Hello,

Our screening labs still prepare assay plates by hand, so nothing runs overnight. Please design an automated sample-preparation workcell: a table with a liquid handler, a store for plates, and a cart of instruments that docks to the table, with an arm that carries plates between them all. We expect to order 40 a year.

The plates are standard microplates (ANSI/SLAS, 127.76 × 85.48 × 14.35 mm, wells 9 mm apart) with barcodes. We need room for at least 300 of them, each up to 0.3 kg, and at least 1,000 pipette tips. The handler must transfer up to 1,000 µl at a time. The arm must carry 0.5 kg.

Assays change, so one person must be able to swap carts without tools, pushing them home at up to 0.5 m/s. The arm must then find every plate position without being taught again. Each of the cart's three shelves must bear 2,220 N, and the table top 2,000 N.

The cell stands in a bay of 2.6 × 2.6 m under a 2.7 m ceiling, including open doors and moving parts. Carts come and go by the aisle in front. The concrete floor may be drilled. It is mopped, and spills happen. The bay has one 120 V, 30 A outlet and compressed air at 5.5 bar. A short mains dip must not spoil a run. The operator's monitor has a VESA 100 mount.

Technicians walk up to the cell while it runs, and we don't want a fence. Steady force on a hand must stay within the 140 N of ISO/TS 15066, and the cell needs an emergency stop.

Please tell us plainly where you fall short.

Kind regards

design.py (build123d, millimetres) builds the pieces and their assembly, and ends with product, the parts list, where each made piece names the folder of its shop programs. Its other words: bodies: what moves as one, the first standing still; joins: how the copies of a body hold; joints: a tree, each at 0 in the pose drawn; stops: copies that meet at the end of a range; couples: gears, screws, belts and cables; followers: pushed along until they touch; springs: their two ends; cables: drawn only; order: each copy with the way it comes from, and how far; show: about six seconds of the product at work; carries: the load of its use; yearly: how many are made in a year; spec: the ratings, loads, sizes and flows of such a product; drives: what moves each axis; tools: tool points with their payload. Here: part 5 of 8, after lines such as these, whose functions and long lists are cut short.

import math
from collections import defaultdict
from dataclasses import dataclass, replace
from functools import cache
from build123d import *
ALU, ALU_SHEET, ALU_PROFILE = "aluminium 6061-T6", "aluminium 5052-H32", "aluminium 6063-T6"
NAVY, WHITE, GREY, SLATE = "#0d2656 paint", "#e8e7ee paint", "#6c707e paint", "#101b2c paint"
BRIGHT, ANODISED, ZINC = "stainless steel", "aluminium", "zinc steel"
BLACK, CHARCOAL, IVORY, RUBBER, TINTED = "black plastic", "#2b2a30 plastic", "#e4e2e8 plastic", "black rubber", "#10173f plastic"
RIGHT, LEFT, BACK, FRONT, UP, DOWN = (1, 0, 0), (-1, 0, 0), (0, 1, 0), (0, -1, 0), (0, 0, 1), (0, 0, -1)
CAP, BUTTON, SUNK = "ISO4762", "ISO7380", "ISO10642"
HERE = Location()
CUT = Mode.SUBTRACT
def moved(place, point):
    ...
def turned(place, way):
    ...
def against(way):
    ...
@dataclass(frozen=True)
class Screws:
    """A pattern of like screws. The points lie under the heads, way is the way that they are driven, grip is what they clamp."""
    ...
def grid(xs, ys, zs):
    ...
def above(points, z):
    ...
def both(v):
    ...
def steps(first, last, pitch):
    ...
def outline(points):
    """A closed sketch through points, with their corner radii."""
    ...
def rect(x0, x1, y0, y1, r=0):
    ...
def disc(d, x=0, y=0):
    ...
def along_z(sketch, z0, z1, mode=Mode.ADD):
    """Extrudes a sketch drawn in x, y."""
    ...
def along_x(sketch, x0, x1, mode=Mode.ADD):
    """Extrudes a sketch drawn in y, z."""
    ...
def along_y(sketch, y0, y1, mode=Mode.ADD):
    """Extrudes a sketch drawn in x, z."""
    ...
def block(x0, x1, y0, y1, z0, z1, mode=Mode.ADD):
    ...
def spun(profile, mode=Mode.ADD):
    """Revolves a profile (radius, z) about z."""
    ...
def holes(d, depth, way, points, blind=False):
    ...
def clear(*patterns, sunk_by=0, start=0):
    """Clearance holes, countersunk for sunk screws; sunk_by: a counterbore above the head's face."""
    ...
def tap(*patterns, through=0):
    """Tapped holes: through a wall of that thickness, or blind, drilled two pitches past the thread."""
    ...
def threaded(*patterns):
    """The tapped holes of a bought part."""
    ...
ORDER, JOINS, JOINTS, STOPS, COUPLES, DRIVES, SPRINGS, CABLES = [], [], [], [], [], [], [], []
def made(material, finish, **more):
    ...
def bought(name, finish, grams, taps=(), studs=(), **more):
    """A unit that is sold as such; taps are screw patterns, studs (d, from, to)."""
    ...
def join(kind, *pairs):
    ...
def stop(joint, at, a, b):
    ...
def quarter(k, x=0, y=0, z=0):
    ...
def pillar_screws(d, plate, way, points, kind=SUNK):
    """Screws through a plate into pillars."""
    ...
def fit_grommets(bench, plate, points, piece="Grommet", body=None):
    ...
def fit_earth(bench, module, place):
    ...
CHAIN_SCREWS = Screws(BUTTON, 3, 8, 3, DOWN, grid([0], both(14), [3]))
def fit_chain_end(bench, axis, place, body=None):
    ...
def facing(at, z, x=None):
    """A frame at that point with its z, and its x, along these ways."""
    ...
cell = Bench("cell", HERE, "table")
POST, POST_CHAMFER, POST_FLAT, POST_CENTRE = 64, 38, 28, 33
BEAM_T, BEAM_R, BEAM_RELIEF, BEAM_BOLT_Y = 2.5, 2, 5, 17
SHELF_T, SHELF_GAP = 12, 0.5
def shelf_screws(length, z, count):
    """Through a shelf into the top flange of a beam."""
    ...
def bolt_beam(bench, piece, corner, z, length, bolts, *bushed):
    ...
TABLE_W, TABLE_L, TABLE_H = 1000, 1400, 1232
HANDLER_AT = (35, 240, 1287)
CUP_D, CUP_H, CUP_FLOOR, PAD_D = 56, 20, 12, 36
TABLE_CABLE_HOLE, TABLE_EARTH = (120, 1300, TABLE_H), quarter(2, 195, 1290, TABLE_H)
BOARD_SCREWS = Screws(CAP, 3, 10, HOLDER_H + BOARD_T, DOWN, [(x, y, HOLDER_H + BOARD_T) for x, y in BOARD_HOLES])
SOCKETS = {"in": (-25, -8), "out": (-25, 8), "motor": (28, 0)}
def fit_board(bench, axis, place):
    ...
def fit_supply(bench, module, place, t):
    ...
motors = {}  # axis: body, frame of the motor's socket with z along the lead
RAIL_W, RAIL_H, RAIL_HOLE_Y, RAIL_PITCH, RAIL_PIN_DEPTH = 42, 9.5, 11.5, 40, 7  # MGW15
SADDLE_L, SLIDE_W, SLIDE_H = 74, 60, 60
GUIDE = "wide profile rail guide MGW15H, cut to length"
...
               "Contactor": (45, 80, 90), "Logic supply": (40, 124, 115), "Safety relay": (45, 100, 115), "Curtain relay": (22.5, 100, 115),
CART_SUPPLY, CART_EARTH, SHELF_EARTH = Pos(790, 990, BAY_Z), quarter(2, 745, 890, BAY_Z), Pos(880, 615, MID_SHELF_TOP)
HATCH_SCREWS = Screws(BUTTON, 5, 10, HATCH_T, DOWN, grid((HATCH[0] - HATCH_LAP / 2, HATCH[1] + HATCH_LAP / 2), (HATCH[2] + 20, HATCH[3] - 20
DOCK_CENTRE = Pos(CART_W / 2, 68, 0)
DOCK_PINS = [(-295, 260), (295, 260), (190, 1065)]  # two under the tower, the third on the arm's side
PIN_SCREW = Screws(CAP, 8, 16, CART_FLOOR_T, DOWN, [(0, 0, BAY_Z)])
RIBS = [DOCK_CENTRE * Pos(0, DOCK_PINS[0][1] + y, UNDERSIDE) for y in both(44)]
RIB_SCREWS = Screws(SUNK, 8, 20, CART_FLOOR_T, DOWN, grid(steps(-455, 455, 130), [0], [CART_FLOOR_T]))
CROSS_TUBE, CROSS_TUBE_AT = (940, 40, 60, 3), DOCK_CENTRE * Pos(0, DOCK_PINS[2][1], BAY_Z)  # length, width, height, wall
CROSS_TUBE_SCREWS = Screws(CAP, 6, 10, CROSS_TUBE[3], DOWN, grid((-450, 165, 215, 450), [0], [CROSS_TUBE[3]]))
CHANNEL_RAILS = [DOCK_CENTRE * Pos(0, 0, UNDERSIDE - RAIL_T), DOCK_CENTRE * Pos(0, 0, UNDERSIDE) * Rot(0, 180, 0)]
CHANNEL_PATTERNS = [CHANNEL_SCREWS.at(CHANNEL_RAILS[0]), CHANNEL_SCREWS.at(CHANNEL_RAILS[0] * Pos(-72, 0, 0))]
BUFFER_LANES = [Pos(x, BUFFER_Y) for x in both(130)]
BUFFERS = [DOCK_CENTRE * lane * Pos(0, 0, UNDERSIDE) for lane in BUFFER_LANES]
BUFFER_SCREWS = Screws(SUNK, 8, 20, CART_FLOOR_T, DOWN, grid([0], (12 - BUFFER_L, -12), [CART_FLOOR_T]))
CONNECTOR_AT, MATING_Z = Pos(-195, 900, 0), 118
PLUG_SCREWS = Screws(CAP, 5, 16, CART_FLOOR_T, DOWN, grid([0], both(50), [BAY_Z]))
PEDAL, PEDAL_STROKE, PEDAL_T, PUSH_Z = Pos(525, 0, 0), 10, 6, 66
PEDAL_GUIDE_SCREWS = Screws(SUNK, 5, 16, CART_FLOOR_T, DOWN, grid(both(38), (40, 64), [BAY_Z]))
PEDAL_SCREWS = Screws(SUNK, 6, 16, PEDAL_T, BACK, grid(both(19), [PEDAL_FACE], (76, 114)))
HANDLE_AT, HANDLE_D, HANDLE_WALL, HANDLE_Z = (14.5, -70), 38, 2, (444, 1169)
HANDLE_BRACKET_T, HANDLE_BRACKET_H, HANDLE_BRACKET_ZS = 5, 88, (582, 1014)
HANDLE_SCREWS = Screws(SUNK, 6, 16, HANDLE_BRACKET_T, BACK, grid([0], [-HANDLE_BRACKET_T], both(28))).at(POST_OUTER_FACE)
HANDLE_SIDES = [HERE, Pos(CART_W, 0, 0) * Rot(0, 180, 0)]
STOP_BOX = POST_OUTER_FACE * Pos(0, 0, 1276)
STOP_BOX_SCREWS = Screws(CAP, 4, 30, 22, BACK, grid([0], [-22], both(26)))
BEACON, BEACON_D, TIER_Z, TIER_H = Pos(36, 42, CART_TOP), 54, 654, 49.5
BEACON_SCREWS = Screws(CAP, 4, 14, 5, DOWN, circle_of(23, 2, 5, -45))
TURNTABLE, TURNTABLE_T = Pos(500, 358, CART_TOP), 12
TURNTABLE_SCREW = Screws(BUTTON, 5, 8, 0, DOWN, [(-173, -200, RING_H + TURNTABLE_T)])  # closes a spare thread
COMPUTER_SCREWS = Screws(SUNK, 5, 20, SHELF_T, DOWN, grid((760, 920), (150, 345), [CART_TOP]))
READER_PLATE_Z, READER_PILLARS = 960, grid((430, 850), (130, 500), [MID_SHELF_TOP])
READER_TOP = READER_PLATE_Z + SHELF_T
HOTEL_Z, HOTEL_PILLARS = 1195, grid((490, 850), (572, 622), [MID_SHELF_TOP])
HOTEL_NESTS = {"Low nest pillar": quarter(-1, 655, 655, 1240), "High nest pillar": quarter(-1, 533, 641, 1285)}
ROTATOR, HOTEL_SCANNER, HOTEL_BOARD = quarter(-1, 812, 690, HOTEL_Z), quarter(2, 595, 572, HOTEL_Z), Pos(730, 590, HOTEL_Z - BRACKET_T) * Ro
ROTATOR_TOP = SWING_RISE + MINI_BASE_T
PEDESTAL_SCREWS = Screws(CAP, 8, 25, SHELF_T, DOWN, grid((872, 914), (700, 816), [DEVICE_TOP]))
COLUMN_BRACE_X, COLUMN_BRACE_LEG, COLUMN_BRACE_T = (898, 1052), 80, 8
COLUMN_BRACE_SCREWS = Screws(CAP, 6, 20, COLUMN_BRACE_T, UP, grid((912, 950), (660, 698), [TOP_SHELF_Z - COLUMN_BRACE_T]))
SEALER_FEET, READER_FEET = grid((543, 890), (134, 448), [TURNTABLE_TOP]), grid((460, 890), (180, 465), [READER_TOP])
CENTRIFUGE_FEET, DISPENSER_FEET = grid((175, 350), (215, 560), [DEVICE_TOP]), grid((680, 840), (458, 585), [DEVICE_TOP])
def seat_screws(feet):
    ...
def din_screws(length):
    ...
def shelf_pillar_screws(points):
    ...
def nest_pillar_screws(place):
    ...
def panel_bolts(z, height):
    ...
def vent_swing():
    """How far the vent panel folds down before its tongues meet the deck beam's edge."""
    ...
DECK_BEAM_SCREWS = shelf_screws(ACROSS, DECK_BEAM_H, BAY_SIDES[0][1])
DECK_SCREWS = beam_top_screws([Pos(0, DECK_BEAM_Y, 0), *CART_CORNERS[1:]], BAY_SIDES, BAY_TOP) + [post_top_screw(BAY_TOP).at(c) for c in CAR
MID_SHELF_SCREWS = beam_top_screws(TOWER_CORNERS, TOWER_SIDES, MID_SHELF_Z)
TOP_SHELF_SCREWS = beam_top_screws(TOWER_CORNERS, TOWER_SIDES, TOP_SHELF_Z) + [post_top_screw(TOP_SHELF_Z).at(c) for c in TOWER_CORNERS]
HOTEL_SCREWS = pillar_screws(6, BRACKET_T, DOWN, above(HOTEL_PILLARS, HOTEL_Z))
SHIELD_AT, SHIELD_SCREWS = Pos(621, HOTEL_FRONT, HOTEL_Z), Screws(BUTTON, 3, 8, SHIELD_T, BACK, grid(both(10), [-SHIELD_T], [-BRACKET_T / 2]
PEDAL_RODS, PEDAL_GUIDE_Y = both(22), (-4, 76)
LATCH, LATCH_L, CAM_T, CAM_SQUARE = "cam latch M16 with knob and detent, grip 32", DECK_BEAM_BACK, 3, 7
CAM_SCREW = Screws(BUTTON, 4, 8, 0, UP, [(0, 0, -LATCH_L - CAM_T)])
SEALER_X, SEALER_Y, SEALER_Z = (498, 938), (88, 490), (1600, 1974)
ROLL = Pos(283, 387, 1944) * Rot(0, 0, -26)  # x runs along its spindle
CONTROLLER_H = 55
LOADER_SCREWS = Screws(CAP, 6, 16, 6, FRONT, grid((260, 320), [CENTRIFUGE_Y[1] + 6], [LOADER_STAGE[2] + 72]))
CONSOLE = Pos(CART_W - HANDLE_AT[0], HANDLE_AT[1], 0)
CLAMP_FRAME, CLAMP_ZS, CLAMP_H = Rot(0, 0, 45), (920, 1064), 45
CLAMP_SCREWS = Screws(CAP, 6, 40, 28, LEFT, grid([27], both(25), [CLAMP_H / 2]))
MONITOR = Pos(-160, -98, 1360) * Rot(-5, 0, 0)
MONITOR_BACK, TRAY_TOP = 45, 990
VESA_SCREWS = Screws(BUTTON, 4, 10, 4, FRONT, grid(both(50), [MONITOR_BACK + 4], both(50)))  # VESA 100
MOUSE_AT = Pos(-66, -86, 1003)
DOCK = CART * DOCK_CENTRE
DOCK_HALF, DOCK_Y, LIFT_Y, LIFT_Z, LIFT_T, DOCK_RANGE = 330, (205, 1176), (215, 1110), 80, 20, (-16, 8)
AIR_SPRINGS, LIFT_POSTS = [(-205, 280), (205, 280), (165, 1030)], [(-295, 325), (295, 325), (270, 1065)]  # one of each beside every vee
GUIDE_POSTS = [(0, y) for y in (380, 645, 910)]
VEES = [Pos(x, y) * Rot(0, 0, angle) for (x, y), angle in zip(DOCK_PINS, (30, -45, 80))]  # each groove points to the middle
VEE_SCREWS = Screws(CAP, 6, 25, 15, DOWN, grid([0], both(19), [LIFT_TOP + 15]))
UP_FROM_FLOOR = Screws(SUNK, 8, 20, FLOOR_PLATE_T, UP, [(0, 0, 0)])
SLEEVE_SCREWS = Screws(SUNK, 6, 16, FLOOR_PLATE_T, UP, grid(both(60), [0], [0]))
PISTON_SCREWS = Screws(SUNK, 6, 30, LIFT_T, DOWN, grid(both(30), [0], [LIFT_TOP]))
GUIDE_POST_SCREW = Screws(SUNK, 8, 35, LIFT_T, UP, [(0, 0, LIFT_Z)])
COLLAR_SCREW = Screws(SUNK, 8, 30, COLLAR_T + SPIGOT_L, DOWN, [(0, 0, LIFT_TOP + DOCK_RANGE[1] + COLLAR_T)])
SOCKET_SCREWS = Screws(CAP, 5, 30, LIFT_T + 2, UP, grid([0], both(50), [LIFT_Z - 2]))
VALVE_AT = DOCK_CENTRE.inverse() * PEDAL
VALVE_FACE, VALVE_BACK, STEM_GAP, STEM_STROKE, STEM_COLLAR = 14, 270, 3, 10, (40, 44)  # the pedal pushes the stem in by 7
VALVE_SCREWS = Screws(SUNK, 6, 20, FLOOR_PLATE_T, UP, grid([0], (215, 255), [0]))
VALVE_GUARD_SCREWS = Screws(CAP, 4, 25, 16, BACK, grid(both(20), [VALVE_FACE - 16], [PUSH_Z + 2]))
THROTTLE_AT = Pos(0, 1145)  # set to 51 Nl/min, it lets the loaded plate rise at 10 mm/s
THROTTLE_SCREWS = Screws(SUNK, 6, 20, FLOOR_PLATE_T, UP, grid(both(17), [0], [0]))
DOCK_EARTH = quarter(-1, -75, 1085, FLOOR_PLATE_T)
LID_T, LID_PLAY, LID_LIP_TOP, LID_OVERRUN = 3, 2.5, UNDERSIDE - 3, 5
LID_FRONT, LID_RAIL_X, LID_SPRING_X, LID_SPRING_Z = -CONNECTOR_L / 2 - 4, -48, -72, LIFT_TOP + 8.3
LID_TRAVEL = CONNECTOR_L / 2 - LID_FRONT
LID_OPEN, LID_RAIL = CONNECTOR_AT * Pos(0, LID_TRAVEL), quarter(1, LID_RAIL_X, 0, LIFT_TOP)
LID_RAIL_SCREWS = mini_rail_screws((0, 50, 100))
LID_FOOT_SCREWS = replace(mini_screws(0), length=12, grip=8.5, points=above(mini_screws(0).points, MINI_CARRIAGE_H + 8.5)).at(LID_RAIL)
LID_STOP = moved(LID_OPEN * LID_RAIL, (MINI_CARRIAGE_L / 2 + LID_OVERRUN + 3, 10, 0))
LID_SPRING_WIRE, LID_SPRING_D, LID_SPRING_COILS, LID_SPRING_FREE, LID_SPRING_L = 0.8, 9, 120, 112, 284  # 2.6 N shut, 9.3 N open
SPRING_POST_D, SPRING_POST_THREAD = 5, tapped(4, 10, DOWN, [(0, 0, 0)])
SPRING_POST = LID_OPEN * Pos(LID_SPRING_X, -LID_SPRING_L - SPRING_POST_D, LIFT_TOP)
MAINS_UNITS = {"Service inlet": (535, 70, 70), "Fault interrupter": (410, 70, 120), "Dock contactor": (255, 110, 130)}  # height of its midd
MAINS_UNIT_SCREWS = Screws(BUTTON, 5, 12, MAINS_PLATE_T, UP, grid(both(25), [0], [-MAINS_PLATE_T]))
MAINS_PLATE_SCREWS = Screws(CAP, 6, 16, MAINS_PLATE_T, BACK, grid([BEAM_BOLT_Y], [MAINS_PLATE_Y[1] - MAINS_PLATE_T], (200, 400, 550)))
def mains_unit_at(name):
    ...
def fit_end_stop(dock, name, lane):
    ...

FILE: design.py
def fit_socket_cover(lift, plate, socket):
    name = "socket cover"
    pin = lift.put("Dowel pin", Pos(LID_STOP) * Pos(0, 0, -8))
    join("press", (pin, plate))
    _, carriage = lift.step([lift.copy("Cover rail", CONNECTOR_AT * LID_RAIL), lift.copy("Mini carriage", LID_OPEN * LID_RAIL, name)])
    lift.screw(LID_RAIL_SCREWS, place=CONNECTOR_AT * LID_RAIL)
    cover = lift.put("Socket cover", LID_OPEN, body=name)
    lift.screw(LID_FOOT_SCREWS, place=LID_OPEN, body=name)
    lift.put("Spring post", SPRING_POST)
    coil = LID_OPEN * facing((LID_SPRING_X, -SPRING_POST_D / 2, LID_SPRING_Z), FRONT)
    hooks = [moved(lift.frame * coil, (0, 0, z)) for z in (0, LID_SPRING_L)]
    SPRINGS.append({"copy": lift.put("Cover spring", coil, LEFT), "from": [name, hooks[0]], "to": [lift.body, hooks[1]]})
    lift.joint(name, "slide", lift.body, moved(LID_OPEN * LID_RAIL, (0, 0, MINI_RAIL_H)), BACK, [-LID_TRAVEL, LID_OVERRUN])
    stop(name, -LID_TRAVEL, cover, socket)
    stop(name, LID_OVERRUN, carriage, pin)


def build_mains():
    mains = cell.aside("mains plate")
    mains.put("Mains plate")
    for name in MAINS_UNITS:
        mains.put(name, mains_unit_at(name), RIGHT)
        mains.screw(MAINS_UNIT_SCREWS, place=mains_unit_at(name))
    cell.take(mains, FRONT, 80)
    cell.screw(MAINS_PLATE_SCREWS)


def build_dock():
    dock = cell.aside("dock", DOCK)
    dock.put("Dock base")
    posts = dock.put_all("Lift post", [Pos(p) for p in LIFT_POSTS])
    dock.screw(*(UP_FROM_FLOOR.at(Pos(p)) for p in LIFT_POSTS))
    for p in AIR_SPRINGS:
        spring = dock.put_unit(["Air sleeve", "Air piston"], Pos(p), bodies=[None, "dock lift"])
        dock.screw(SLEEVE_SCREWS, place=Pos(p))
    valve, stem = dock.put_unit(["Dock valve", "Valve stem"], VALVE_AT, bodies=[None, "valve stem"])
    dock.screw(VALVE_SCREWS, place=VALVE_AT)
    dock.put("Valve guard", VALVE_AT, FRONT)
    dock.screw(VALVE_GUARD_SCREWS, place=VALVE_AT)
    dock.joint("valve stem", "slide", "table", moved(VALVE_AT, (0, VALVE_FACE + 10, PUSH_Z + 2)), BACK, [0, STEM_STROKE])
    for limit in (0, STEM_STROKE):
        stop("valve stem", limit, stem, valve)
    fit_earth(dock, "dock", DOCK_EARTH)
    dock.put("Supply throttle", THROTTLE_AT)
    dock.screw(THROTTLE_SCREWS, place=THROTTLE_AT)
    lift = dock.aside("lift plate", body="dock lift")
    plate = lift.put("Lift plate")
    join("press", *((bush, plate) for bush in lift.put_all("Lift bush", [Pos(x, y, LIFT_Z) for x, y in LIFT_POSTS])))
    lift.put_all("Guide stud", [Pos(p) for p in GUIDE_POSTS])
    lift.screw(*(GUIDE_POST_SCREW.at(Pos(p)) for p in GUIDE_POSTS))
    lift.put_all("Vee block", VEES)
    lift.screw(*(VEE_SCREWS.at(v) for v in VEES))
    join("press", *((mount, plate) for mount in lift.put_all("Socket mount", [CONNECTOR_AT * Pos(p) for p in SOCKET_SCREWS.points], DOWN)))
    socket = lift.put("Dock socket", CONNECTOR_AT)
    lift.screw(SOCKET_SCREWS, place=CONNECTOR_AT)
    fit_socket_cover(lift, plate, socket)
    dock.take(lift)
    dock.screw(*(PISTON_SCREWS.at(Pos(p)) for p in AIR_SPRINGS), body="dock lift")
    collars = dock.put_all("Lift collar", [Pos(p) for p in LIFT_POSTS])
    dock.screw(*(COLLAR_SCREW.at(Pos(p)) for p in LIFT_POSTS))
    for k, lane in enumerate(BUFFER_LANES, 1):
        fit_end_stop(dock, f"absorber {k}", lane)
    dock.joint("dock lift", "slide", "table", (*AIR_SPRINGS[0], LIFT_Z), UP, list(DOCK_RANGE))
    stop("dock lift", DOCK_RANGE[0], plate, posts[0])
    stop("dock lift", DOCK_RANGE[1], plate, collars[0])
    DRIVES.append({"joint": "dock lift", "by": spring, "rated": 15000, "peak": 18000, "speed": 10})  # the front two bear four fifths of the cart; the pedal's valve works them from stop to stop
    cell.take(dock, LEFT)


# ================================================================ Plate arm
# Its origin lies on the floor under the shoulder; stretched out, it points along x.
# It works beside people, by limited force. It only rests on the lift's nut, so it comes down with no more than its own 112 N, and without the screw's inertia;
# when the nut leaves it, a sensor stops the cell. The last 100 over a nest are taken at 250 mm/s, which is 230 N on a hand.
# A turning joint drives with 6 Nm at most, and gives 12 only to brake. A bar closes the column, but for two slits of 7.5.

ARM = quarter(1, 995, 1003)  # on the cart
UPPER_ARM_L, FOREARM_L, GRIP_REACH = 302, 289, 150
PARKED = {"shoulder": 90, "elbow": -160, "wrist": 160}
SWEEP = {"shoulder": 93, "elbow": 168, "wrist": 970}  # each way from the stretched pose; the controller keeps the hand off column and handler
COLUMN_BACK, COLUMN_FRONT, COLUMN_HALF, COLUMN_WALL, COLUMN_SLOT, COLUMN_TOP = -278, -209, 57, 10, 37, 2212
WING_X, WING_T, WING_HALF, SPACER_W, SPACER_H = COLUMN_BACK + COLUMN_WALL + SLIDE_H, 5, 54, 12, 15  # wing, spacers and adapter ride round the bar
COLUMN_BAR_X, COLUMN_BAR_T, COLUMN_BAR_W = WING_X + WING_T + SPACER_H / 2, 12, 80
COLUMN_BOLTS, COLUMN_BAR_BOLTS = grid((COLUMN_BACK + 9, COLUMN_FRONT - 9), both(48), [0]), grid([COLUMN_BAR_X], both(25), [0])
COLUMN_SCREWS = [Screws(SUNK, 8, 30, SHELF_T, UP, above(COLUMN_BOLTS, DECK_TOP)), Screws(SUNK, 5, 16, 4, DOWN, above(COLUMN_BOLTS, COLUMN_TOP + 4))]
COLUMN_BAR_SCREWS = [Screws(SUNK, 5, 25, SHELF_T, UP, above(COLUMN_BAR_BOLTS, DECK_TOP)), Screws(SUNK, 5, 16, 4, DOWN, above(COLUMN_BAR_BOLTS, COLUMN_TOP + 4))]
COLUMN_TIE_SCREWS = Screws(CAP, 6, 20, COLUMN_BRACE_T, RIGHT, grid([COLUMN_BACK - COLUMN_BRACE_T], both(49), (TOP_SHELF_Z - 65, TOP_SHELF_Z - 30)))
LIFT = Slide("Arm lift", 1160, 770, facing((COLUMN_BACK + COLUMN_WALL, 0, 830), RIGHT, UP), 500, lead=20, trail=120, pitch=2 * RAIL_PITCH, end_blocks=2, overload=1.4, lift_off=True, padded=True)
COLUMN_CABLE_HOLE, LIFT_CHAIN_Y = (COLUMN_BACK + 44, COLUMN_HALF, 490), 77
LIFT_BOARD = facing((COLUMN_BACK + COLUMN_WALL, 0, 515), RIGHT, UP)
ADAPTER_T, COVER_TOP, COVER_WALL, COVER_START, POCKET_START = 12, 80, 2.5, 42, 54
SHOULDER_BACK = WING_X + WING_T + SPACER_H + ADAPTER_T
SHOULDER = Pos(0, 0, LIFT.saddle().position.Z - HOUSING_H / 2)
LINK_DROP = Pos(0, 0, -DROP - HOUSING_H)
UPPER_ARM = SHOULDER * LINK_DROP * Rot(0, 0, PARKED["shoulder"])
FOREARM = UPPER_ARM * Pos(UPPER_ARM_L, 0, 0) * LINK_DROP * Rot(0, 0, PARKED["elbow"])
HAND = FOREARM * Pos(FOREARM_L, 0, -DROP) * Rot(0, 0, PARKED["wrist"])
ADAPTER_SCREWS = Screws(SUNK, 5, 20, ADAPTER_T, RIGHT, grid([SHOULDER_BACK - ADAPTER_T], both(14), (11, 31)))
ADAPTER_Z, SPACER_Y = (-20, LIFT.trail + 62), WING_HALF - SPACER_W / 2
WING_SCREWS = Screws(SUNK, 5, 16, WING_T, RIGHT, grid([WING_X], [0], (10, 65, 152)))
SPACER_SCREWS = Screws(SUNK, 5, 25, ADAPTER_T, LEFT, grid([SHOULDER_BACK], [0], (-8, 97, 170)))
SPACERS = [Pos(0, y, 0) for y in both(SPACER_Y)]
LIFT_SCREWS = [saddle_screws(WING_T).at(place) for place in LIFT.saddles()]
LIFT_CHAIN = facing((COLUMN_BACK, LIFT_CHAIN_Y, TOP_SHELF_Z - 48), RIGHT, DOWN), facing((WING_X + WING_T, LIFT_CHAIN_Y, 0), RIGHT, DOWN)  # on the brace, on the wing
NUT_SENSOR_Z, NUT_SENSOR_Y, NUT_SENSOR_T = HOUSING_H / 2 + LIFT.trail - SADDLE_L / 2 - 6, (-20, 10), 5.5  # on the wing; its face, at the outer end, sees the nut's flange but not its barrel
NUT_SENSOR_SCREWS = Screws(SUNK, 3, 8, WING_T, LEFT, grid([WING_X + WING_T], both(5), [NUT_SENSOR_Z]))
LINK_BOARDS = {"shoulder": -139, "elbow": 134, "wrist": 134, "gripper": 84}
GRIPPER_X, FINGER_T, FINGER_OFFSET, FINGER_PAD_T = 52, 6, 21, 1.5  # the jaws open from 77 to 133
FINGER_MIDDLE = GRIP_REACH - GRIPPER_X
GRIPPER = MiniSlide("Gripper", 91, (74.5, 16.5), facing((GRIPPER_X, -45.5, -MINI_BASE_T), DOWN, BACK), (-4.5, 45.5, 95.5), 50, lead=2)  # this lead locks itself, so a stop drops no plate
GRIPPER_ACTUATOR = "lead screw servo actuator 35 mm, 36 V 1 A, screw 6 x 2 left and right with two nuts, multi-turn encoder"
HAND_PLAN = [(-42, -36, 25), (20, -118, 12), (84, -118, 10), (84, 90, 10), (20, 90, 12), (-42, 36, 25)]
HAND_DEPTH = 43
HAND_SCREWS = Screws(CAP, 3, 10, 4, UP, grid((GRIPPER_X - 24, GRIPPER_X + 24), (-84, 81), [-MINI_BASE_T - 4]))


def column_section():
    back, side = COLUMN_BACK + COLUMN_WALL, COLUMN_HALF - COLUMN_WALL
    inside = [(back, 36), (back + 11, side), (COLUMN_FRONT - 21, side), (COLUMN_FRONT - 11, COLUMN_SLOT), (COLUMN_FRONT, COLUMN_SLOT), (COLUMN_FRONT, COLUMN_HALF, 3), (COLUMN_BACK, COLUMN_HALF, 3)]
    return outline([*inside, *((x, -y, *r) for x, y, *r in inside[::-1])])


@made(ALU_PROFILE, ANODISED)
def make_arm_column():
    with BuildPart() as part:
        along_z(column_section(), DEVICE_TOP, COLUMN_TOP)
        tap(*COLUMN_SCREWS, COLUMN_TIE_SCREWS)
        tap(BOARD_SCREWS.at(LIFT_BOARD), through=COLUMN_WALL)
        LIFT.drill_base(COLUMN_WALL)
        holes(22, COLUMN_HALF - COLUMN_SLOT, FRONT, [COLUMN_CABLE_HOLE])
    return part.part


@made(ALU, WHITE)
def make_column_bar():
    with BuildPart() as part:
        block(COLUMN_BAR_X - COLUMN_BAR_T / 2, COLUMN_BAR_X + COLUMN_BAR_T / 2, *both(COLUMN_BAR_W / 2), DEVICE_TOP, COLUMN_TOP)
        tap(*COLUMN_BAR_SCREWS)
    return part.part


def column_brace_section():
    y, z, leg, t = moved(ARM, (COLUMN_BACK, 0, 0))[1], TOP_SHELF_Z, COLUMN_BRACE_LEG, COLUMN_BRACE_T
    return outline([(y, z), (y - leg, z), (y - leg, z - t), (y - t, z - t, 4), (y - t, z - leg), (y, z - leg)])


@made(ALU_PROFILE, ANODISED)
def make_column_brace():
    """Ties the column to the top shelf; drawn in the cart's frame."""
    with BuildPart() as part:
        along_x(column_brace_section(), *COLUMN_BRACE_X)
        clear(COLUMN_BRACE_SCREWS, COLUMN_TIE_SCREWS.at(ARM))
        tap(CHAIN_SCREWS.at(ARM * LIFT_CHAIN[0]), through=COLUMN_BRACE_T)
    return part.part


@made(ALU, SLATE)
def make_pedestal():
    with BuildPart() as part:
        along_z(rect(-320, -170, -60, 137, 8), DECK_TOP, DEVICE_TOP)
        clear(COLUMN_SCREWS[0], COLUMN_BAR_SCREWS[0], PEDESTAL_SCREWS.at(ARM.inverse()))
    return part.part


@made(ALU, WHITE)
def make_column_cap():
    with BuildPart() as part:
        along_z(rect(COLUMN_BACK, COLUMN_BAR_X + 9, *both(COLUMN_HALF), 3), COLUMN_TOP, COLUMN_TOP + COLUMN_SCREWS[1].grip)
        clear(COLUMN_SCREWS[1], COLUMN_BAR_SCREWS[1])
    return part.part


@bought(GUIDE, BRIGHT, 4050)
def make_arm_lift_rail():
    return LIFT.rail()


@bought(ball_screw(LIFT.lead), BRIGHT, 2130, threads=lock_thread(True))
def make_arm_lift_screw():
    return LIFT.screw()


@bought(stop_pad(60), RUBBER, 2.5, material="rubber")
def make_arm_lift_pad():
    return LIFT.pad()


@bought(ball_screw(LIFT.lead), BRIGHT, 230)
def make_arm_lift_nut():
    return ball_nut(sliding=True)


@made(ALU, ANODISED)
def make_lift_wing():
    (low, high), ear = ADAPTER_Z, LIFT_CHAIN_Y + 20
    with BuildPart() as part:
        along_x(outline([(-WING_HALF, low, 2), (ear, low, 6), (ear, -low, 6), (WING_HALF, -low, 6), (WING_HALF, high, 2), (-WING_HALF, high, 2)]), WING_X, WING_X + WING_T)
        along_x(rect(22, WING_HALF + 5, NUT_SENSOR_Z - 2.5, NUT_SENSOR_Z + 2.5, 2), WING_X, WING_X + WING_T, CUT)  # the sensor's lead passes the column's lip in it
        clear(NUT_SENSOR_SCREWS, *(WING_SCREWS.at(p) for p in SPACERS), *(screws.at(SHOULDER.inverse()) for screws in LIFT_SCREWS))
        tap(CHAIN_SCREWS.at(LIFT_CHAIN[1]), through=WING_T)
    return part.part


@bought("flat inductive sensor 24 V, 30 x 10 x 5.5, range 3, two outputs", CHARCOAL, 12, taps=[NUT_SENSOR_SCREWS])
def make_nut_sensor():
    with BuildPart() as part:
        along_x(rect(*NUT_SENSOR_Y, NUT_SENSOR_Z - 5, NUT_SENSOR_Z + 5, 1), WING_X - NUT_SENSOR_T, WING_X)
        threaded(NUT_SENSOR_SCREWS)
    return part.part

@made(ALU, ANODISED)
def make_wing_spacer():
    with BuildPart() as part:
        block(WING_X + WING_T, WING_X + WING_T + SPACER_H, *both(SPACER_W / 2), *ADAPTER_Z)
        tap(WING_SCREWS, SPACER_SCREWS, through=SPACER_H)
    return part.part


@made(ALU, WHITE)
def make_shoulder_adapter():
    with BuildPart() as part:
        along_x(rect(*both(COLUMN_HALF), *ADAPTER_Z, 6), SHOULDER_BACK - ADAPTER_T, SHOULDER_BACK)
        along_x(rect(-30, 30, COVER_TOP + 10, ADAPTER_Z[1] - 20, 10), SHOULDER_BACK - ADAPTER_T, SHOULDER_BACK, CUT)
        clear(ADAPTER_SCREWS, *(SPACER_SCREWS.at(p) for p in SPACERS))
    return part.part


def link_plan(x0, x1, inset=0, round_root=False):
    r = HOUSING_W / 2 - inset
    root = (r,) if round_root else ()
    return outline([(x1 + r, -r, r), (x1 + r, r, r), (x0, r, *root), (x0, -r, *root)])


def cover_screws(start, end):
    return Screws(CAP, 3, 10, 4, DOWN, grid([start + 7], both(24), [HOUSING_H + 4]) + grid([end - 40], both(34.5), [HOUSING_H + 4]))


def link_board(axis):
    return quarter(1, LINK_BOARDS[axis], 0, HOUSING_FLOOR)


def link_pocket(start, end):
    return rect(start, end + BOSS_X, *both(HOUSING_W / 2 - HOUSING_WALL), 9)


@made(ALU, WHITE)
def make_shoulder_housing():
    with BuildPart() as part:
        along_z(link_plan(SHOULDER_BACK, 0), 0, HOUSING_H)
        along_z(link_pocket(SHOULDER_BACK + 14, 0), HOUSING_FLOOR, HOUSING_H, CUT)
        joint_seat()
        tap(ADAPTER_SCREWS, cover_screws(SHOULDER_BACK, 0))
        tap(BOARD_SCREWS.at(link_board("shoulder")), through=HOUSING_FLOOR)
    return part.part


CABLE_WAY_W = 17


def arm_link(length, axes):
    """A tray with the spindle's seat at its root, a way for the cable, and the next joint's bearing bore at its end."""
    with BuildPart() as part:
        along_z(link_plan(-HOUSING_W / 2, length, round_root=True), 0, HOUSING_H)
        along_z(link_pocket(POCKET_START, length) + rect(0, POCKET_START, *both(CABLE_WAY_W / 2)) + disc(PILOT_D), HOUSING_FLOOR, HOUSING_H, CUT)
        joint_seat(Pos(length, 0, 0))
        tap(FLANGE_SCREWS.at(Pos(0, 0, HOUSING_H)), cover_screws(COVER_START, length))
        tap(*(BOARD_SCREWS.at(link_board(axis)) for axis in axes), through=HOUSING_FLOOR)
    return part.part


@made(ALU, WHITE)
def make_upper_arm():
    return arm_link(UPPER_ARM_L, ["elbow"])


@made(ALU, WHITE)
def make_forearm():
    return arm_link(FOREARM_L, ["wrist", "gripper"])


def link_cover(start, end, root_wall, notch=0, side_way=None):
    """notch: the width of a way for a lead through the root wall; side_way: where one passes the side wall."""
    screws = cover_screws(start, end)
    with BuildPart() as part:
        along_z(link_plan(start, end), HOUSING_H, COVER_TOP)
        fillet(part.faces().sort_by(Axis.Z)[-1].edges().filter_by(lambda edge: edge.center().X > start + 1), 6)
        along_z(link_plan(start + root_wall, end, COVER_WALL), HOUSING_H, COVER_TOP - COVER_WALL - 1.5, CUT)
        if notch:
            block(start, start + root_wall, *both(notch / 2), HOUSING_H, COVER_TOP - 8, CUT)
        if side_way:
            along_y(rect(side_way - 4, side_way + 4, HOUSING_H - 4, HOUSING_H + 12, 3.9), HOUSING_W / 2 - COVER_WALL, HOUSING_W / 2, CUT)
        for x, y, _ in screws.points:
            along_z(disc(10, x, y), HOUSING_H, COVER_TOP - COVER_WALL - 1.5)
        clear(screws, sunk_by=COVER_TOP - HOUSING_H)
    return part.part


@made("PA12", IVORY)
def make_shoulder_cover():
    return link_cover(SHOULDER_BACK, 0, 0, side_way=LINK_BOARDS["shoulder"] - SOCKETS["in"][1])


@made("PA12", IVORY)
def make_upper_arm_cover():
    return link_cover(COVER_START, UPPER_ARM_L, COVER_WALL)


@made("PA12", IVORY)
def make_forearm_cover():
    return link_cover(COVER_START, FOREARM_L, COVER_WALL)


@made(ALU, WHITE)
def make_gripper_plate():
    with BuildPart() as part:
        along_z(outline(HAND_PLAN), -MINI_BASE_T, 0)
        along_z(disc(PILOT_D + 0.2), -MINI_BASE_T, 0, CUT)
        GRIPPER.drill_base()
        tap(FLANGE_SCREWS, HAND_SCREWS, through=MINI_BASE_T)
    return part.part


@made("PA12", IVORY)
def make_gripper_shell():
    floor = -MINI_BASE_T - HAND_DEPTH
    with BuildPart() as part:
        along_z(outline(HAND_PLAN), floor, -MINI_BASE_T)
        chamfer(part.faces().sort_by(Axis.Z)[0].edges(), 1.5)
        along_z(Face(outline(HAND_PLAN).outer_wire().offset_2d(-COVER_WALL)), floor + COVER_WALL, -MINI_BASE_T, CUT)
        along_z(rect(GRIPPER_X - 16, GRIPPER_X + 16, -64, 64, 1), floor, floor + COVER_WALL, CUT)
        for x, y, _ in HAND_SCREWS.points:
            along_z(disc(10, x, y), floor + COVER_WALL, -MINI_BASE_T)
        clear(HAND_SCREWS, sunk_by=HAND_DEPTH)
    return part.part


@bought(MINI_GUIDE, BRIGHT, 80)
def make_gripper_rail():
    return GRIPPER.rail()


@bought(GRIPPER_ACTUATOR, "black paint", 170, taps=[MINI_MOTOR_SCREWS])
def make_gripper_motor():
    return mini_motor()


@bought(GRIPPER_ACTUATOR, BRIGHT, 38)
def make_gripper_screw():
    return GRIPPER.screw()


@bought(GRIPPER_ACTUATOR, "brass", 8)
def make_gripper_nut():
    return mini_nut()


@made(ALU, ANODISED)
def make_finger():
    """x runs outward along the slide, y toward the plate."""
    jaw, tip = FINGER_OFFSET + FINGER_PAD_T, FINGER_MIDDLE + 44
    with BuildPart() as part:
        along_z(outline([(-15, -16, 3), (20, -16, 6), (jaw + 13, 10, 10), (jaw + 8, tip, 3), (jaw, tip, 2), (jaw, 28, 8), (8, 16, 8), (-15, 16, 3)]), 0, FINGER_T)
        clear(mini_screws(FINGER_T).at(Pos(0, 0, -MINI_H)))
    return part.part


@bought(RUBBER_STRIP, RUBBER, 1, material="rubber")
def make_finger_pad():
    with BuildPart() as part:
        block(FINGER_OFFSET, FINGER_OFFSET + FINGER_PAD_T, FINGER_MIDDLE - 38, FINGER_MIDDLE + 38, 0, FINGER_T)
    return part.part


SLIP_RING_Z = (20, 40, 45)  # foot, shoulder, top


@bought("capsule slip ring 12.7, 12 ways 2 A", BLACK, 9)
def make_slip_ring():  # in the wrist's spindle; its thin end stands still with the lead, but is drawn as one with it
    foot, shoulder, top = SLIP_RING_Z
    with BuildPart() as part:
        spun([(0, foot), (6.35, foot), (6.35, shoulder), (2.5, shoulder), (2.5, top), (0, top)])
    return part.part


def build_gripper(arm):
    hand = arm.aside("gripper", HAND, "wrist")
    hand.put("Gripper plate")
    GRIPPER.fit(hand)
    spindle = fit_spindle(hand, HERE)
    hand.put("Gripper shell", side=DOWN)
    hand.screw(HAND_SCREWS)
    for body, x, turn in zip(("gripper", "gripper left"), GRIPPER.blocks, (Pos(0, 0, MINI_H), Pos(0, 0, MINI_H + FINGER_T) * Rot(0, 180, 0))):
        join("glue", [hand.put(piece, GRIPPER.frame * Pos(x, 0, 0) * turn, DOWN, body=body) for piece in ("Finger", "Finger pad")])
        hand.screw(mini_screws(FINGER_T), place=GRIPPER.frame * Pos(x, 0, 0), body=body)
    return hand, spindle


def build_arm(cart):
    """The links are stacked from the gripper up, and then hung on the lift."""
    arm, links = cart.aside("arm", ARM), cart.aside("arm links", ARM)
    hand, spindle = build_gripper(arm)
    links.take(hand)
    for piece, frame, length, axis, body, speed in (("Forearm", FOREARM, FOREARM_L, "wrist", "elbow", 360), ("Upper arm", UPPER_ARM, UPPER_ARM_L, "elbow", "shoulder", 360), ("Shoulder housing", SHOULDER, 0, "shoulder", "arm lift", 180)):
        link, turning = arm.aside(piece.lower(), frame, body), spindle[0]
        link.put(piece)
        for driven in [axis] + ["gripper"] * (axis == "wrist"):
            fit_board(link, driven, link_board(driven))
        close = fit_joint(link, axis, Pos(length, 0, 0), spindle, [a - PARKED[axis] for a in both(SWEEP[axis])], speed)
        if length:
            spindle = fit_spindle(link, Pos(0, 0, HOUSING_H))
        else:
            link.put("Shoulder adapter", side=LEFT)
            link.screw(ADAPTER_SCREWS)
        links.take(link)
        close(links)
        if axis == "wrist":
            join("glue", (links.put("Slip ring", frame * Pos(length, 0, 0), body=axis), turning))
        if length:
            links.put(piece + " cover", frame, travel=25, body=body)
            links.screw(cover_screws(COVER_START, length), place=frame, body=body)
    LIFT.fit(arm, arm.put("Arm column"))
    fit_board(arm, "arm lift", LIFT_BOARD)
    wing = arm.aside("lift wing", SHOULDER, "arm lift")
    wing.put("Lift wing")
    wing.put_all("Wing spacer", SPACERS, RIGHT)
    wing.screw(*(WING_SCREWS.at(p) for p in SPACERS))
    wing.put("Nut sensor", side=LEFT)
    wing.screw(NUT_SENSOR_SCREWS)
    fit_chain_end(wing, "arm lift", LIFT_CHAIN[1])
    arm.take(wing, RIGHT)
    arm.screw(*LIFT_SCREWS, body="arm lift")
    arm.put("Pedestal", side=DOWN)
    arm.put("Column bar", side=RIGHT)
    arm.put("Column cap")
    arm.screw(*COLUMN_SCREWS, *COLUMN_BAR_SCREWS)
    arm.take(links, RIGHT)
    arm.screw(*(SPACER_SCREWS.at(p) for p in SPACERS), place=SHOULDER, body="arm lift")
    arm.put("Shoulder cover", SHOULDER, body="arm lift")
    arm.screw(cover_screws(SHOULDER_BACK, 0), place=SHOULDER, body="arm lift")
    cart.take(arm)
    cart.screw(PEDESTAL_SCREWS)
    brace = cart.aside("column brace")
    brace.put("Column brace")
    fit_chain_end(brace, "arm lift", ARM * LIFT_CHAIN[0])
    cart.take(brace, FRONT, 30, then=(0, 0, -60))
    cart.screw(COLUMN_TIE_SCREWS.at(ARM), COLUMN_BRACE_SCREWS)  # shimmed, so that it doesn't bend the column


# ================================================================ Building the cart

modules = defaultdict(list)  # rail module: the frames of its copies


def fit_rail(bench, piece, place, length, names):
    """A top-hat rail, with these modules between two end clamps."""
    bench.put(piece, place, turned(place, UP))
    bench.screw(din_screws(length), place=place)
    x = 10
    for name in ("End clamp", *names, "End clamp"):
        bench.put(name, place * Pos(x, 0, 0), RIGHT, length - x + 5)
        if name in DIN_MODULES:
            modules[name].append(bench.frame * place * Pos(x, 0, 0))
        else:
            bench.screw(END_CLAMP_SCREW, place=place * Pos(x, 0, 0))
        x += DIN_MODULES[name][0] if name in DIN_MODULES else END_CLAMP_W


def seat(cart, feet, copies, travel=60, body=None):
    """Screws down four cups, and stands an instrument in them."""
    cups = cart.put_all("Instrument cup", [Pos(p) for p in feet], body=body)
    cart.screw(seat_screws(feet), body=body)
    cart.step(copies, travel=travel)
    join("rests", *((copies[0], cup) for cup in cups))


def fit_castor(floor, k, place):
    swivel, wheel = f"castor {k}", f"castor wheel {k}"
    floor.put_unit(["Big castor plate", "Big castor fork", "Big castor wheel"], place, DOWN, bodies=[None, swivel, wheel])
    floor.screw(CASTOR_BOLTS, place=place)
    floor.put_all("Castor nut", [place * Pos(p) for p in above(CASTOR_BOLTS.points, CART_FLOOR_T)])
    floor.joint(swivel, "hinge", "cart", moved(place, (0, 0, BIG_CASTOR.swivel()[1])), UP)
    floor.joint(wheel, "hinge", swivel, moved(place, (0, -BIG_CASTOR.trail, BIG_CASTOR.wheel_d / 2 - BIG_CASTOR.height)), RIGHT)


def hang_vent_panel(cart):
    flap, latch = cart.aside("vent panel", body="vent panel"), facing(LATCH_AT, FRONT, UP)
    panel = flap.put("Vent panel", Pos(POST, 0, VENT_Z))
    barrel = flap.put_unit(["Panel latch", "Latch knob"], latch, FRONT, bodies=[None, "panel latch"])
    flap.put("Thin nut", facing(LATCH_AT, BACK, RIGHT) * Pos(0, 0, BEAM_T), BACK)
    beam = bolt_beam(cart, "Deck beam", Pos(0, DECK_BEAM_Y, 0), DECK_BEAM_Z, ACROSS, [DECK_BEAM_H / 2], DECK_BEAM_SCREWS)
    cart.take(flap, FRONT, TONGUE_L + 5)
    for x, way in ((POST, RIGHT), (CART_W - POST, LEFT)):
        cart.put("Pivot screw", facing((x, PIVOT_Y, PIVOT_Z), way), way, 14, then=(0, 30, 0))
    cart.put("Latch cam", latch, BACK, body="panel latch")
    cart.screw(CAM_SCREW, place=latch, body="panel latch")
    cart.joint("vent panel", "hinge", "cart", (CART_W / 2, PIVOT_Y, PIVOT_Z), RIGHT, [0, vent_swing()], after={"panel latch": 90})
    cart.joint("panel latch", "hinge", "vent panel", moved(latch, (0, 0, -LATCH_L / 2)), BACK, holds_by=barrel)
    stop("vent panel", vent_swing(), panel, beam)


def build_bay(cart):
    floor = cart.aside("cart floor")
    floor.put("Cart floor")
    for k, place in enumerate(BIG_CASTORS, 1):
        fit_castor(floor, k, place)
    floor.put_all("Floor rib", RIBS, DOWN)
    floor.screw(*(RIB_SCREWS.at(rib) for rib in RIBS))
    fit_earth(floor, "cart", CART_EARTH)
    pins = floor.put_all("Dock pin", [DOCK_CENTRE * Pos(p) for p in DOCK_PINS], DOWN)
    floor.put_all("Channel rail", CHANNEL_RAILS, DOWN)
    floor.put_all("Washer", [Pos(p) for screws in CHANNEL_PATTERNS for p in screws.points], DOWN)
    floor.put_all("Buffer", BUFFERS, DOWN)
    floor.put("Dock plug", DOCK_CENTRE * CONNECTOR_AT, DOWN)
    floor.screw(*(PIN_SCREW.at(DOCK_CENTRE * Pos(p)) for p in DOCK_PINS), *CHANNEL_PATTERNS, *(BUFFER_SCREWS.at(b) for b in BUFFERS), PLUG_SCREWS.at(DOCK_CENTRE * CONNECTOR_AT))
    floor.put("Cross tube", CROSS_TUBE_AT)
    floor.screw(CROSS_TUBE_SCREWS, place=CROSS_TUBE_AT)
    guide, rods = floor.put_unit(["Pedal guide", "Pedal rods"], PEDAL, DOWN, bodies=[None, "pedal"])
    floor.screw(PEDAL_GUIDE_SCREWS, place=PEDAL)
    floor.put("Pedal plate", PEDAL, FRONT, body="pedal")
    floor.screw(PEDAL_SCREWS, place=PEDAL, body="pedal")
    floor.joint("pedal", "slide", "cart", moved(PEDAL, (PEDAL_RODS[0], 36, 120)), BACK, [0, PEDAL_STROKE])
    stop("pedal", 0, rods, guide)
    stop("pedal", PEDAL_STROKE, rods, guide)
    floor.put_all("Supply runner", RUNNERS)
    floor.screw(*(RUNNER_SCREWS.at(r) for r in RUNNERS))
    fit_supply(floor, "cart", CART_SUPPLY, CART_FLOOR_T)
    fit_rail(floor, "Din rail", DIN_AT, DIN_L, ["Contactor", *list(DIN_MODULES)[3:]])
    cart.take(floor)
    cart.put_all("Post foot", CART_CORNERS)
    cart.put_all("Cart post", CART_CORNERS[:2])
    cart.put_all("Base post", CART_CORNERS[2:])
    cart.screw(*(FLOOR_POST_SCREW.at(c) for c in CART_CORNERS))
    rack_panel = bolt_beam(cart, "Rack panel", HERE, BAY_Z, ACROSS, panel_bolts(BAY_Z, RACK_PANEL_H), RACK_PANEL_SCREWS)
    hang_vent_panel(cart)
    for corner, name, (length, count) in zip(CART_CORNERS[1:], ("Bay side", "Bay back", "Bay side"), BAY_SIDES[1:]):
        bolt_beam(cart, name, corner, BAY_Z, length, panel_bolts(BAY_Z, BAY_TOP - BAY_Z), shelf_screws(length, BAY_TOP - BAY_Z, count))
    cart.put("Reset button", facing(BUTTON_AT, FRONT), FRONT)
    cart.put("Thin nut", facing(BUTTON_AT, BACK) * Pos(0, 0, BEAM_T), BACK, 30)
    join("glue", *((blank, rack_panel) for blank in cart.put_all("Blanking plate", BLANKS, FRONT)))  # foam tape
    cart.put("Backup supply", UPS_AT, FRONT, UPS_L + 10)
    cart.screw(UPS_SCREWS, place=UPS_AT)
    deck = cart.aside("cart deck")
    fit_grommets(deck, deck.put("Cart deck"), above([*RISER_HOLES, DECK_HOLE], DECK_TOP))
    deck.put_all("Rear post", TOWER_CORNERS[2:])
    deck.screw(*(DECK_POST_SCREW.at(c) for c in TOWER_CORNERS[2:]))
    breakers = deck.aside("breakers")
    breakers.put("Breaker hanger")
    fit_rail(breakers, "Breaker rail", BREAKERS_AT, BREAKER_RAIL_L, list(DIN_MODULES)[:3])
    deck.take(breakers, DOWN)
    deck.screw(HANGER_SCREWS)
    cart.take(deck, travel=130, then=(0, 100, 0))
    cart.screw(*DECK_SCREWS)
    cart.put("Hatch cover")
    cart.screw(HATCH_SCREWS)
    return pins


def bolt_beams(cart, z):
    return [bolt_beam(cart, "Shelf side beam" if k % 2 else "Shelf end beam", corner, z, length, CART_BEAM_BOLTS, shelf_screws(length, CART_BEAM_H, count))
            for k, (corner, (length, count)) in enumerate(zip(TOWER_CORNERS, TOWER_SIDES))]


def build_hotel(cart):
    hotel = cart.aside("hotel")
    hotel.put("Hotel plate")
    case, table = hotel.put_unit(["Swing case", "Swing table"], ROTATOR, DOWN, bodies=[None, "rotator"])
    hotel.screw(SWING_SCREWS, place=ROTATOR)
    hotel.put("Scanner", HOTEL_SCANNER)
    hotel.screw(SCANNER_SCREWS, place=HOTEL_SCANNER)
    hotel.put("Scanner shield", SHIELD_AT, FRONT)
    hotel.screw(SHIELD_SCREWS, place=SHIELD_AT)
    for name, place in HOTEL_NESTS.items():
        hotel.put_all(name, [Pos(p) for p in above(NEST_SCREWS.at(place).points, HOTEL_Z)])
        hotel.screw(nest_pillar_screws(place))
    fit_board(hotel, "rotator", HOTEL_BOARD)
    cart.take(hotel)
    cart.screw(HOTEL_SCREWS)
    for place in HOTEL_NESTS.values():
        fit_nest(cart, place)
    rotator = cart.aside("rotator", ROTATOR, "rotator")
    rotator.put("Rotator plate")
    cart.take(rotator)
    cart.screw(SLIDE_BASE_SCREWS, place=ROTATOR, body="rotator")
    fit_nest(cart, ROTATOR * Pos(0, 0, ROTATOR_TOP + NEST_T), "rotator")
    rotator.joint("rotator", "hinge", "cart", (0, 0, 0), UP, [-180, 180])
    DRIVES.append({"joint": "rotator", "by": [case, table], "rated": 2.5, "peak": 5, "speed": 180})
    motors["rotator"] = ("cart", rotator.frame * SWING_SOCKET)

def build_tower(cart):
    cart.put_all("Device plate", DEVICE_PLATES)
    cart.screw(*(DEVICE_SCREWS.at(p) for p in DEVICE_PLATES))
    seat(cart, CENTRIFUGE_FEET, [cart.copy(f"Centrifuge {name}") for name in ("base", "hood", "window", "plug")])
    cart.put("Centrifuge loader", side=BACK)
    cart.screw(LOADER_SCREWS)
    seat(cart, DISPENSER_FEET, [cart.copy("Dispenser case"), cart.copy("Dispenser pump")])
    bolt_beams(cart, BEAM_LEVELS[0])
    shelf = cart.aside("middle shelf")
    middle = shelf.put("Middle shelf")
    fit_grommets(shelf, middle, above(RISER_HOLES, MID_SHELF_TOP))
    fit_earth(shelf, "shelf", SHELF_EARTH)
    shelf.put_all("Reader pillar", [Pos(p) for p in READER_PILLARS])
    shelf.put_all("Hotel pillar", [Pos(p) for p in HOTEL_PILLARS])
    shelf.screw(shelf_pillar_screws(READER_PILLARS + HOTEL_PILLARS))
    cart.take(shelf, travel=TOP_SHELF_Z - MID_SHELF_Z + 10)
    cart.screw(*MID_SHELF_SCREWS)
    cart.put("Reader plate")
    cart.screw(pillar_screws(6, SHELF_T, DOWN, above(READER_PILLARS, READER_TOP)))
    build_hotel(cart)
    lower, upper = (cart.put("Controller", Pos(66, 10, MID_SHELF_TOP + k * CONTROLLER_H)) for k in range(2))
    seat(cart, READER_FEET, [cart.copy("Plate reader")], 250)
    join("rests", (lower, middle), (upper, lower))
    front_beam, *_ = bolt_beams(cart, BEAM_LEVELS[1])
    join("glue", (cart.put("Tag plate", Pos(POST + BEAM_RELIEF, 0, BEAM_LEVELS[1] + BEAM_RELIEF), FRONT), front_beam))
    top = cart.aside("top shelf")
    roof = top.put("Top shelf")
    fit_grommets(top, roof, [moved(TURNTABLE, (0, 0, 0))])
    fit_grommets(top, roof, [(*BEACON_HOLE, CART_TOP)], "Small grommet")
    top.put("Computer", side=DOWN)
    top.screw(COMPUTER_SCREWS)
    cart.take(top, travel=120)
    cart.screw(*TOP_SHELF_SCREWS)
    races = cart.put_unit(["Turntable ring outer", "Turntable ring inner"], TURNTABLE, bodies=[None, "turntable"])
    cart.screw(RING_SCREWS, place=TURNTABLE)
    turntable = cart.put("Turntable", TURNTABLE, body="turntable")
    cart.screw(ring_top_screws(TURNTABLE_T), TURNTABLE_SCREW, place=TURNTABLE, body="turntable")
    fit_grommets(cart, turntable, [moved(TURNTABLE, (0, 0, RING_H + TURNTABLE_T))], body="turntable")
    cart.joint("turntable", "hinge", "cart", moved(TURNTABLE, (0, 0, RING_H / 2)), UP, list(both(TURNTABLE_SWING)), holds_by=races)
    for limit in both(TURNTABLE_SWING):
        stop("turntable", limit, *races)
    guards = [cart.copy("Fan guard", Pos(x, SEALER_Y[0], 1648), "turntable") for x in (555, 618)]
    seat(cart, SEALER_FEET, [cart.copy("Sealer", body="turntable"), cart.copy("Film roll", ROLL, "turntable"), *guards], body="turntable")
    lamps = [cart.copy(name, BEACON * Pos(0, 0, TIER_Z + k * TIER_H)) for k, name in enumerate(("Blue lamp", "Green lamp", "Amber lamp", "Red lamp", "Beacon cap"))]
    cart.step([cart.copy("Beacon pole", BEACON), *lamps])
    cart.screw(BEACON_SCREWS, place=BEACON, then=(-40, -40, 0))
    box = CART_CORNERS[1] * STOP_BOX
    cart.step([cart.copy("Stop box", box), cart.copy("Stop button", box * facing((0, -28, -3), FRONT))], turned(box, FRONT))
    cart.screw(STOP_BOX_SCREWS, place=box)


def build_console(cart):
    for k, side in enumerate(HANDLE_SIDES):
        handle, axis = cart.aside(f"handle {k + 1}"), Pos(moved(side, (*HANDLE_AT, 0)))
        tube, brackets = handle.put("Handle tube", axis), [Pos(0, 0, z) * side for z in HANDLE_BRACKET_ZS]
        join("weld", *((bracket, tube) for bracket in handle.put_all("Handle bracket", brackets, BACK)))  # TIG, polished
        for z, way in zip(HANDLE_Z, (DOWN, UP)):
            join("glue", (handle.put("Handle cap", axis * facing((0, 0, z), against(way)), way), tube))
        cart.take(handle, FRONT)
        cart.screw(*(HANDLE_SCREWS.at(b) for b in brackets))
    console = cart.aside("console", CONSOLE)
    arm = console.put("Console arm")
    console.put_unit(["Monitor", "Monitor screen"], MONITOR, turned(MONITOR, FRONT))
    console.screw(VESA_SCREWS, place=MONITOR)
    cart.take(console, turned(CLAMP_FRAME, LEFT), 40)
    for z in CLAMP_ZS:
        place = CONSOLE * CLAMP_FRAME * Pos(0, 0, z)
        join("clamp", (cart.put("Clamp cap", place, turned(place, RIGHT), 22, then=(60, 0, 0)), tube))
        cart.screw(CLAMP_SCREWS, place=place)
    join("rests", (cart.put("Keyboard", CONSOLE * Pos(-445, -312, TRAY_TOP)), arm), (cart.put("Mouse", CONSOLE * MOUSE_AT, travel=72, then=(0, -60, 0)), arm))


def build_cart():
    cart = cell.aside("cart", CART, "cart")
    build_bay(cart)
    build_tower(cart)
    build_console(cart)
    build_arm(cart)
    cell.take(cart, travel=60)
    cart.joint("cart", "slide", "table", moved(DOCK_CENTRE, (*GUIDE_POSTS[1], UNDERSIDE)), UP, [0, DOCK_RANGE[1]], lifts_off=True)  # it stands on its wheels until the vees take it up


# ================================================================ Liquid handler
# Its origin is the lower rear left corner of its skirt; its front faces +x.

HANDLER = Pos(HANDLER_AT)
HANDLER_D, HANDLER_W, HANDLER_H = 770, 1152, 1149
SKIN_T, SCREEN_T, SKIRT_H, SKIRT_FLANGE, SILL_Y, SKIRT_SEAM_W = 2.5, 5, 139, 26, 95, 1.5
INSET, FRAME_Y = 2 * SKIN_T, SKIN_T + SCREEN_T
BED_T, FRAME_TOP, ROOF_DROP, ROOF_L = 10, HANDLER_H - SKIN_T, 16, 650  # behind the bulge the roof lies sunk within a rim
BED_TOP, WORKTOP_Z, WORKTOP = SKIN_T + BED_T, 96, 106
OTHER_SIDE = quarter(2, HANDLER_D, HANDLER_W)
PAD_Z = TABLE_H + CUP_FLOOR - HANDLER_AT[2]
SIDE_SKIRT_SCREWS = Screws(BUTTON, 4, 10, SKIN_T, UP, grid((100, 385, 670), [17], [0]))
FRONT_SKIRT_SCREWS = Screws(BUTTON, 4, 10, SKIN_T, UP, grid([HANDLER_D - 17], (150, 576, 1002), [0]))
SPANNER_D = 42  # the skirts' flanges are notched for a spanner on each foot's lock nut
STIFFENERS = [Pos(x, 440, SKIN_T) for x in (150, 700)]
STIFFENER_SCREWS = Screws(SUNK, 8, 25, BED_T, DOWN, grid([0], (40, 288, 536), [BED_T]))
UPRIGHT, FRONT_POST = (50, 50), (22, 88)
UPRIGHTS = [Pos(INSET + UPRIGHT[0] / 2, y) for y in (FRAME_Y + UPRIGHT[1] / 2, HANDLER_W - FRAME_Y - UPRIGHT[1] / 2)]
FRONT_POSTS = [Pos(739, y) for y in (FRAME_Y + FRONT_POST[1] / 2, HANDLER_W - FRAME_Y - FRONT_POST[1] / 2)]
UPRIGHT_SCREWS = Screws(SUNK, 8, 30, BED_T, UP, [(s, s, SKIN_T) for s in both(12)])
FRONT_POST_SCREWS = Screws(SUNK, 6, 25, BED_T, UP, grid([0], both(33), [SKIN_T]))
HOOD_SCREW = Screws(BUTTON, 4, 10, SKIN_T, DOWN, [(0, 0, HANDLER_H)])
ROOF_SCREW = HOOD_SCREW.at(Pos(0, 0, -ROOF_DROP))
REAR_PANEL_SCREWS = Screws(BUTTON, 4, 10, SKIN_T, RIGHT, grid([-UPRIGHT[0] / 2 - SKIN_T], [0], (60, 400, 770, 1100)))
SIDE_SCREEN_Z, SIDE_T, HOOD_Z = (120, 660), 4, 640  # side screens and side ties leave 1 to skirt and hood
TIE_PLATE_Z, TIE_PLATE_H = 1015, 230
TIE_PLATES = [Pos(0, FRAME_Y, TIE_PLATE_Z), Pos(0, HANDLER_W - FRAME_Y, TIE_PLATE_Z) * Rot(180, 0, 0)]
TIE_PLATE_SCREWS = Screws(SUNK, 5, 14, SIDE_T, BACK, grid([0], [-SIDE_T], (-100, 0, 100)))
TIE_PLATE_POSTS = [Pos(posts[0].position.X, 0, 0) for posts in (UPRIGHTS, FRONT_POSTS)]
SCREEN_PIN_ZS, SCREEN_PIN_DEPTH = (129, 651), 11.5  # behind skirt and hood
WORKTOP_PILLARS = grid((100, 680), (120, 576, 1000), [BED_TOP])
WASTE, COMB_T, COMB_REACH = (185, 660, 50, 186), 3, 72
COMBS, COMB_PILLARS = [Pos(x, WASTE[2] - 22) for x in steps(270, 570, 150)], grid(both(60), [0], [WORKTOP])  # three spread the used tips along the box
WASTE_TOP, COMB_STEP = WORKTOP + 16, 1.3
COMB_Z = WORKTOP + CASE_PILLAR_H
DECK_NESTS = [quarter(-1, x, y, WORKTOP + NEST_T) for x, y in ((300, 560), (450, 560), (600, 560))]  # the arm serves the first
CARRIERS, CARRIER_SITES = [Pos(400, y, WORKTOP) for y in (260, 398, 815)], [quarter(1, x) for x in steps(-184, 184, 92)]
CARRIER_L, CARRIER_W, CARRIER_T = 492, 137, 4
CARRIER_SCREWS = Screws(SUNK, 4, 12, CARRIER_T, DOWN, grid(both(CARRIER_L / 2 - 9), both(50), [CARRIER_T]))
DECK_SITES = [carrier * site for carrier in CARRIERS for site in CARRIER_SITES]
TIP_RACKS, REAGENT_TROUGHS = DECK_SITES[:10] + DECK_SITES[13:], DECK_SITES[10:13:2]  # 1152 tips; one trough for reagent and one to rinse tips in, low enough for the arm's hand
HAND_WAY, CURTAIN_W, CURTAIN_DEPTH, CURTAIN_L = (480, 1070, WORKTOP, 440), 14, 24, 370  # the arm reaches in through the rear panel
CURTAINS = {"sender": Pos(INSET, HAND_WAY[0] - 12, sum(HAND_WAY[2:]) / 2), "receiver": Pos(INSET, HAND_WAY[1] + 12, sum(HAND_WAY[2:]) / 2)}
CURTAIN_SCREWS = Screws(BUTTON, 4, 8, SKIN_T, RIGHT, grid([-SKIN_T], [0], both(150)))
HANDLER_SUPPLY, HANDLER_INLET, WORKTOP_HOLE = quarter(-1, 260, 950, BED_TOP), (TABLE_CABLE_HOLE[0] - HANDLER_AT[0], TABLE_CABLE_HOLE[1] - HANDLER_AT[1]), (90, 76)
HANDLER_EARTH = quarter(2, 185, 1085, BED_TOP)
# Front screen
SCREEN_X, SCREEN_Z, SCREEN_LIFT, RUNNER_Z = HANDLER_D - SCREEN_T, (140, 720), 400, (560, 720)
SCREEN_PLAY, LOW_RUNNER, SCREEN_RAIL, SCREEN_RAIL_WALL = 3, Pos(0, 0, -410), 20, 2  # play to each cheek of the hood; a second runner and a rail hold the lower edge
SASH_X = FRONT_POST[0] / 2
SASH_FACE = SCREEN_X - FRONT_POSTS[0].position.X
SASH_SCREWS = Screws(SUNK, 4, 12, 3, LEFT, grid([SASH_X + 3], [0], (325, 540, 760, 1080)))
SCREEN_WASHER_T = 0.8
SASH_RUNNER_SCREWS = Screws(BUTTON, 4, 14, SCREEN_T + SCREEN_WASHER_T, LEFT, grid([SASH_FACE + SCREEN_T + SCREEN_WASHER_T], [0], (662, 702)))
SASH_BOLTS = [point for post in FRONT_POSTS for point in SASH_RUNNER_SCREWS.at(post).points]
SASH_SWITCH_SCREWS = Screws(BUTTON, 4, 20, 12, LEFT, grid([SASH_X + 12], [28], (572, 608)))
# Hood
HOOD_LINE = [(774, HOOD_Z), (969, 845, 488), (890, 1140, 20), (830, HANDLER_H, 200), (ROOF_L, HANDLER_H)]
CRESCENT_HALF, CRESCENT_Z = 460, (911, 1035)
SEAM, SEAM_W = [(335, 652), (576, 758), (837, 842), (1140, 913)], 9
# Gantry
BEAM_X, GANTRY_T, X_BEAM_Z = INSET + UPRIGHT[0], 15, (640, 850)
X_BEAM_SCREWS = Screws(CAP, 8, 30, GANTRY_T, LEFT, grid([UPRIGHT[0] / 2 + GANTRY_T], [0], (665, 715, 830)))
X_MARGIN = 8
X_SLIDE = Slide("Handler x", 800, 400 + X_MARGIN, facing((BEAM_X + GANTRY_T, 215 - X_MARGIN, 770), RIGHT, BACK), 800, lead=32, beside=-100, padded=True, margin=X_MARGIN)
X_CAR, FOOT_X, FOOT_HALF = Pos(0, X_SLIDE.saddle().position.Y), BEAM_X + GANTRY_T + SLIDE_H, 40
FOOT_SCREWS = [saddle_screws(GANTRY_T).at(rail * Pos(X_SLIDE.at, 0, 0)) for rail in X_SLIDE.rails()]
FOOT_LEG, FOOT_Z, BOOM_BACK = 2 * (FOOT_HALF + GANTRY_T), (598, 860), FOOT_HALF + GANTRY_T
BOOM_SCREWS = Screws(CAP, 6, 30, GANTRY_T, FRONT, grid((FOOT_X + 35, FOOT_X + 90), [BOOM_BACK + GANTRY_T], (735, 790, 845)))
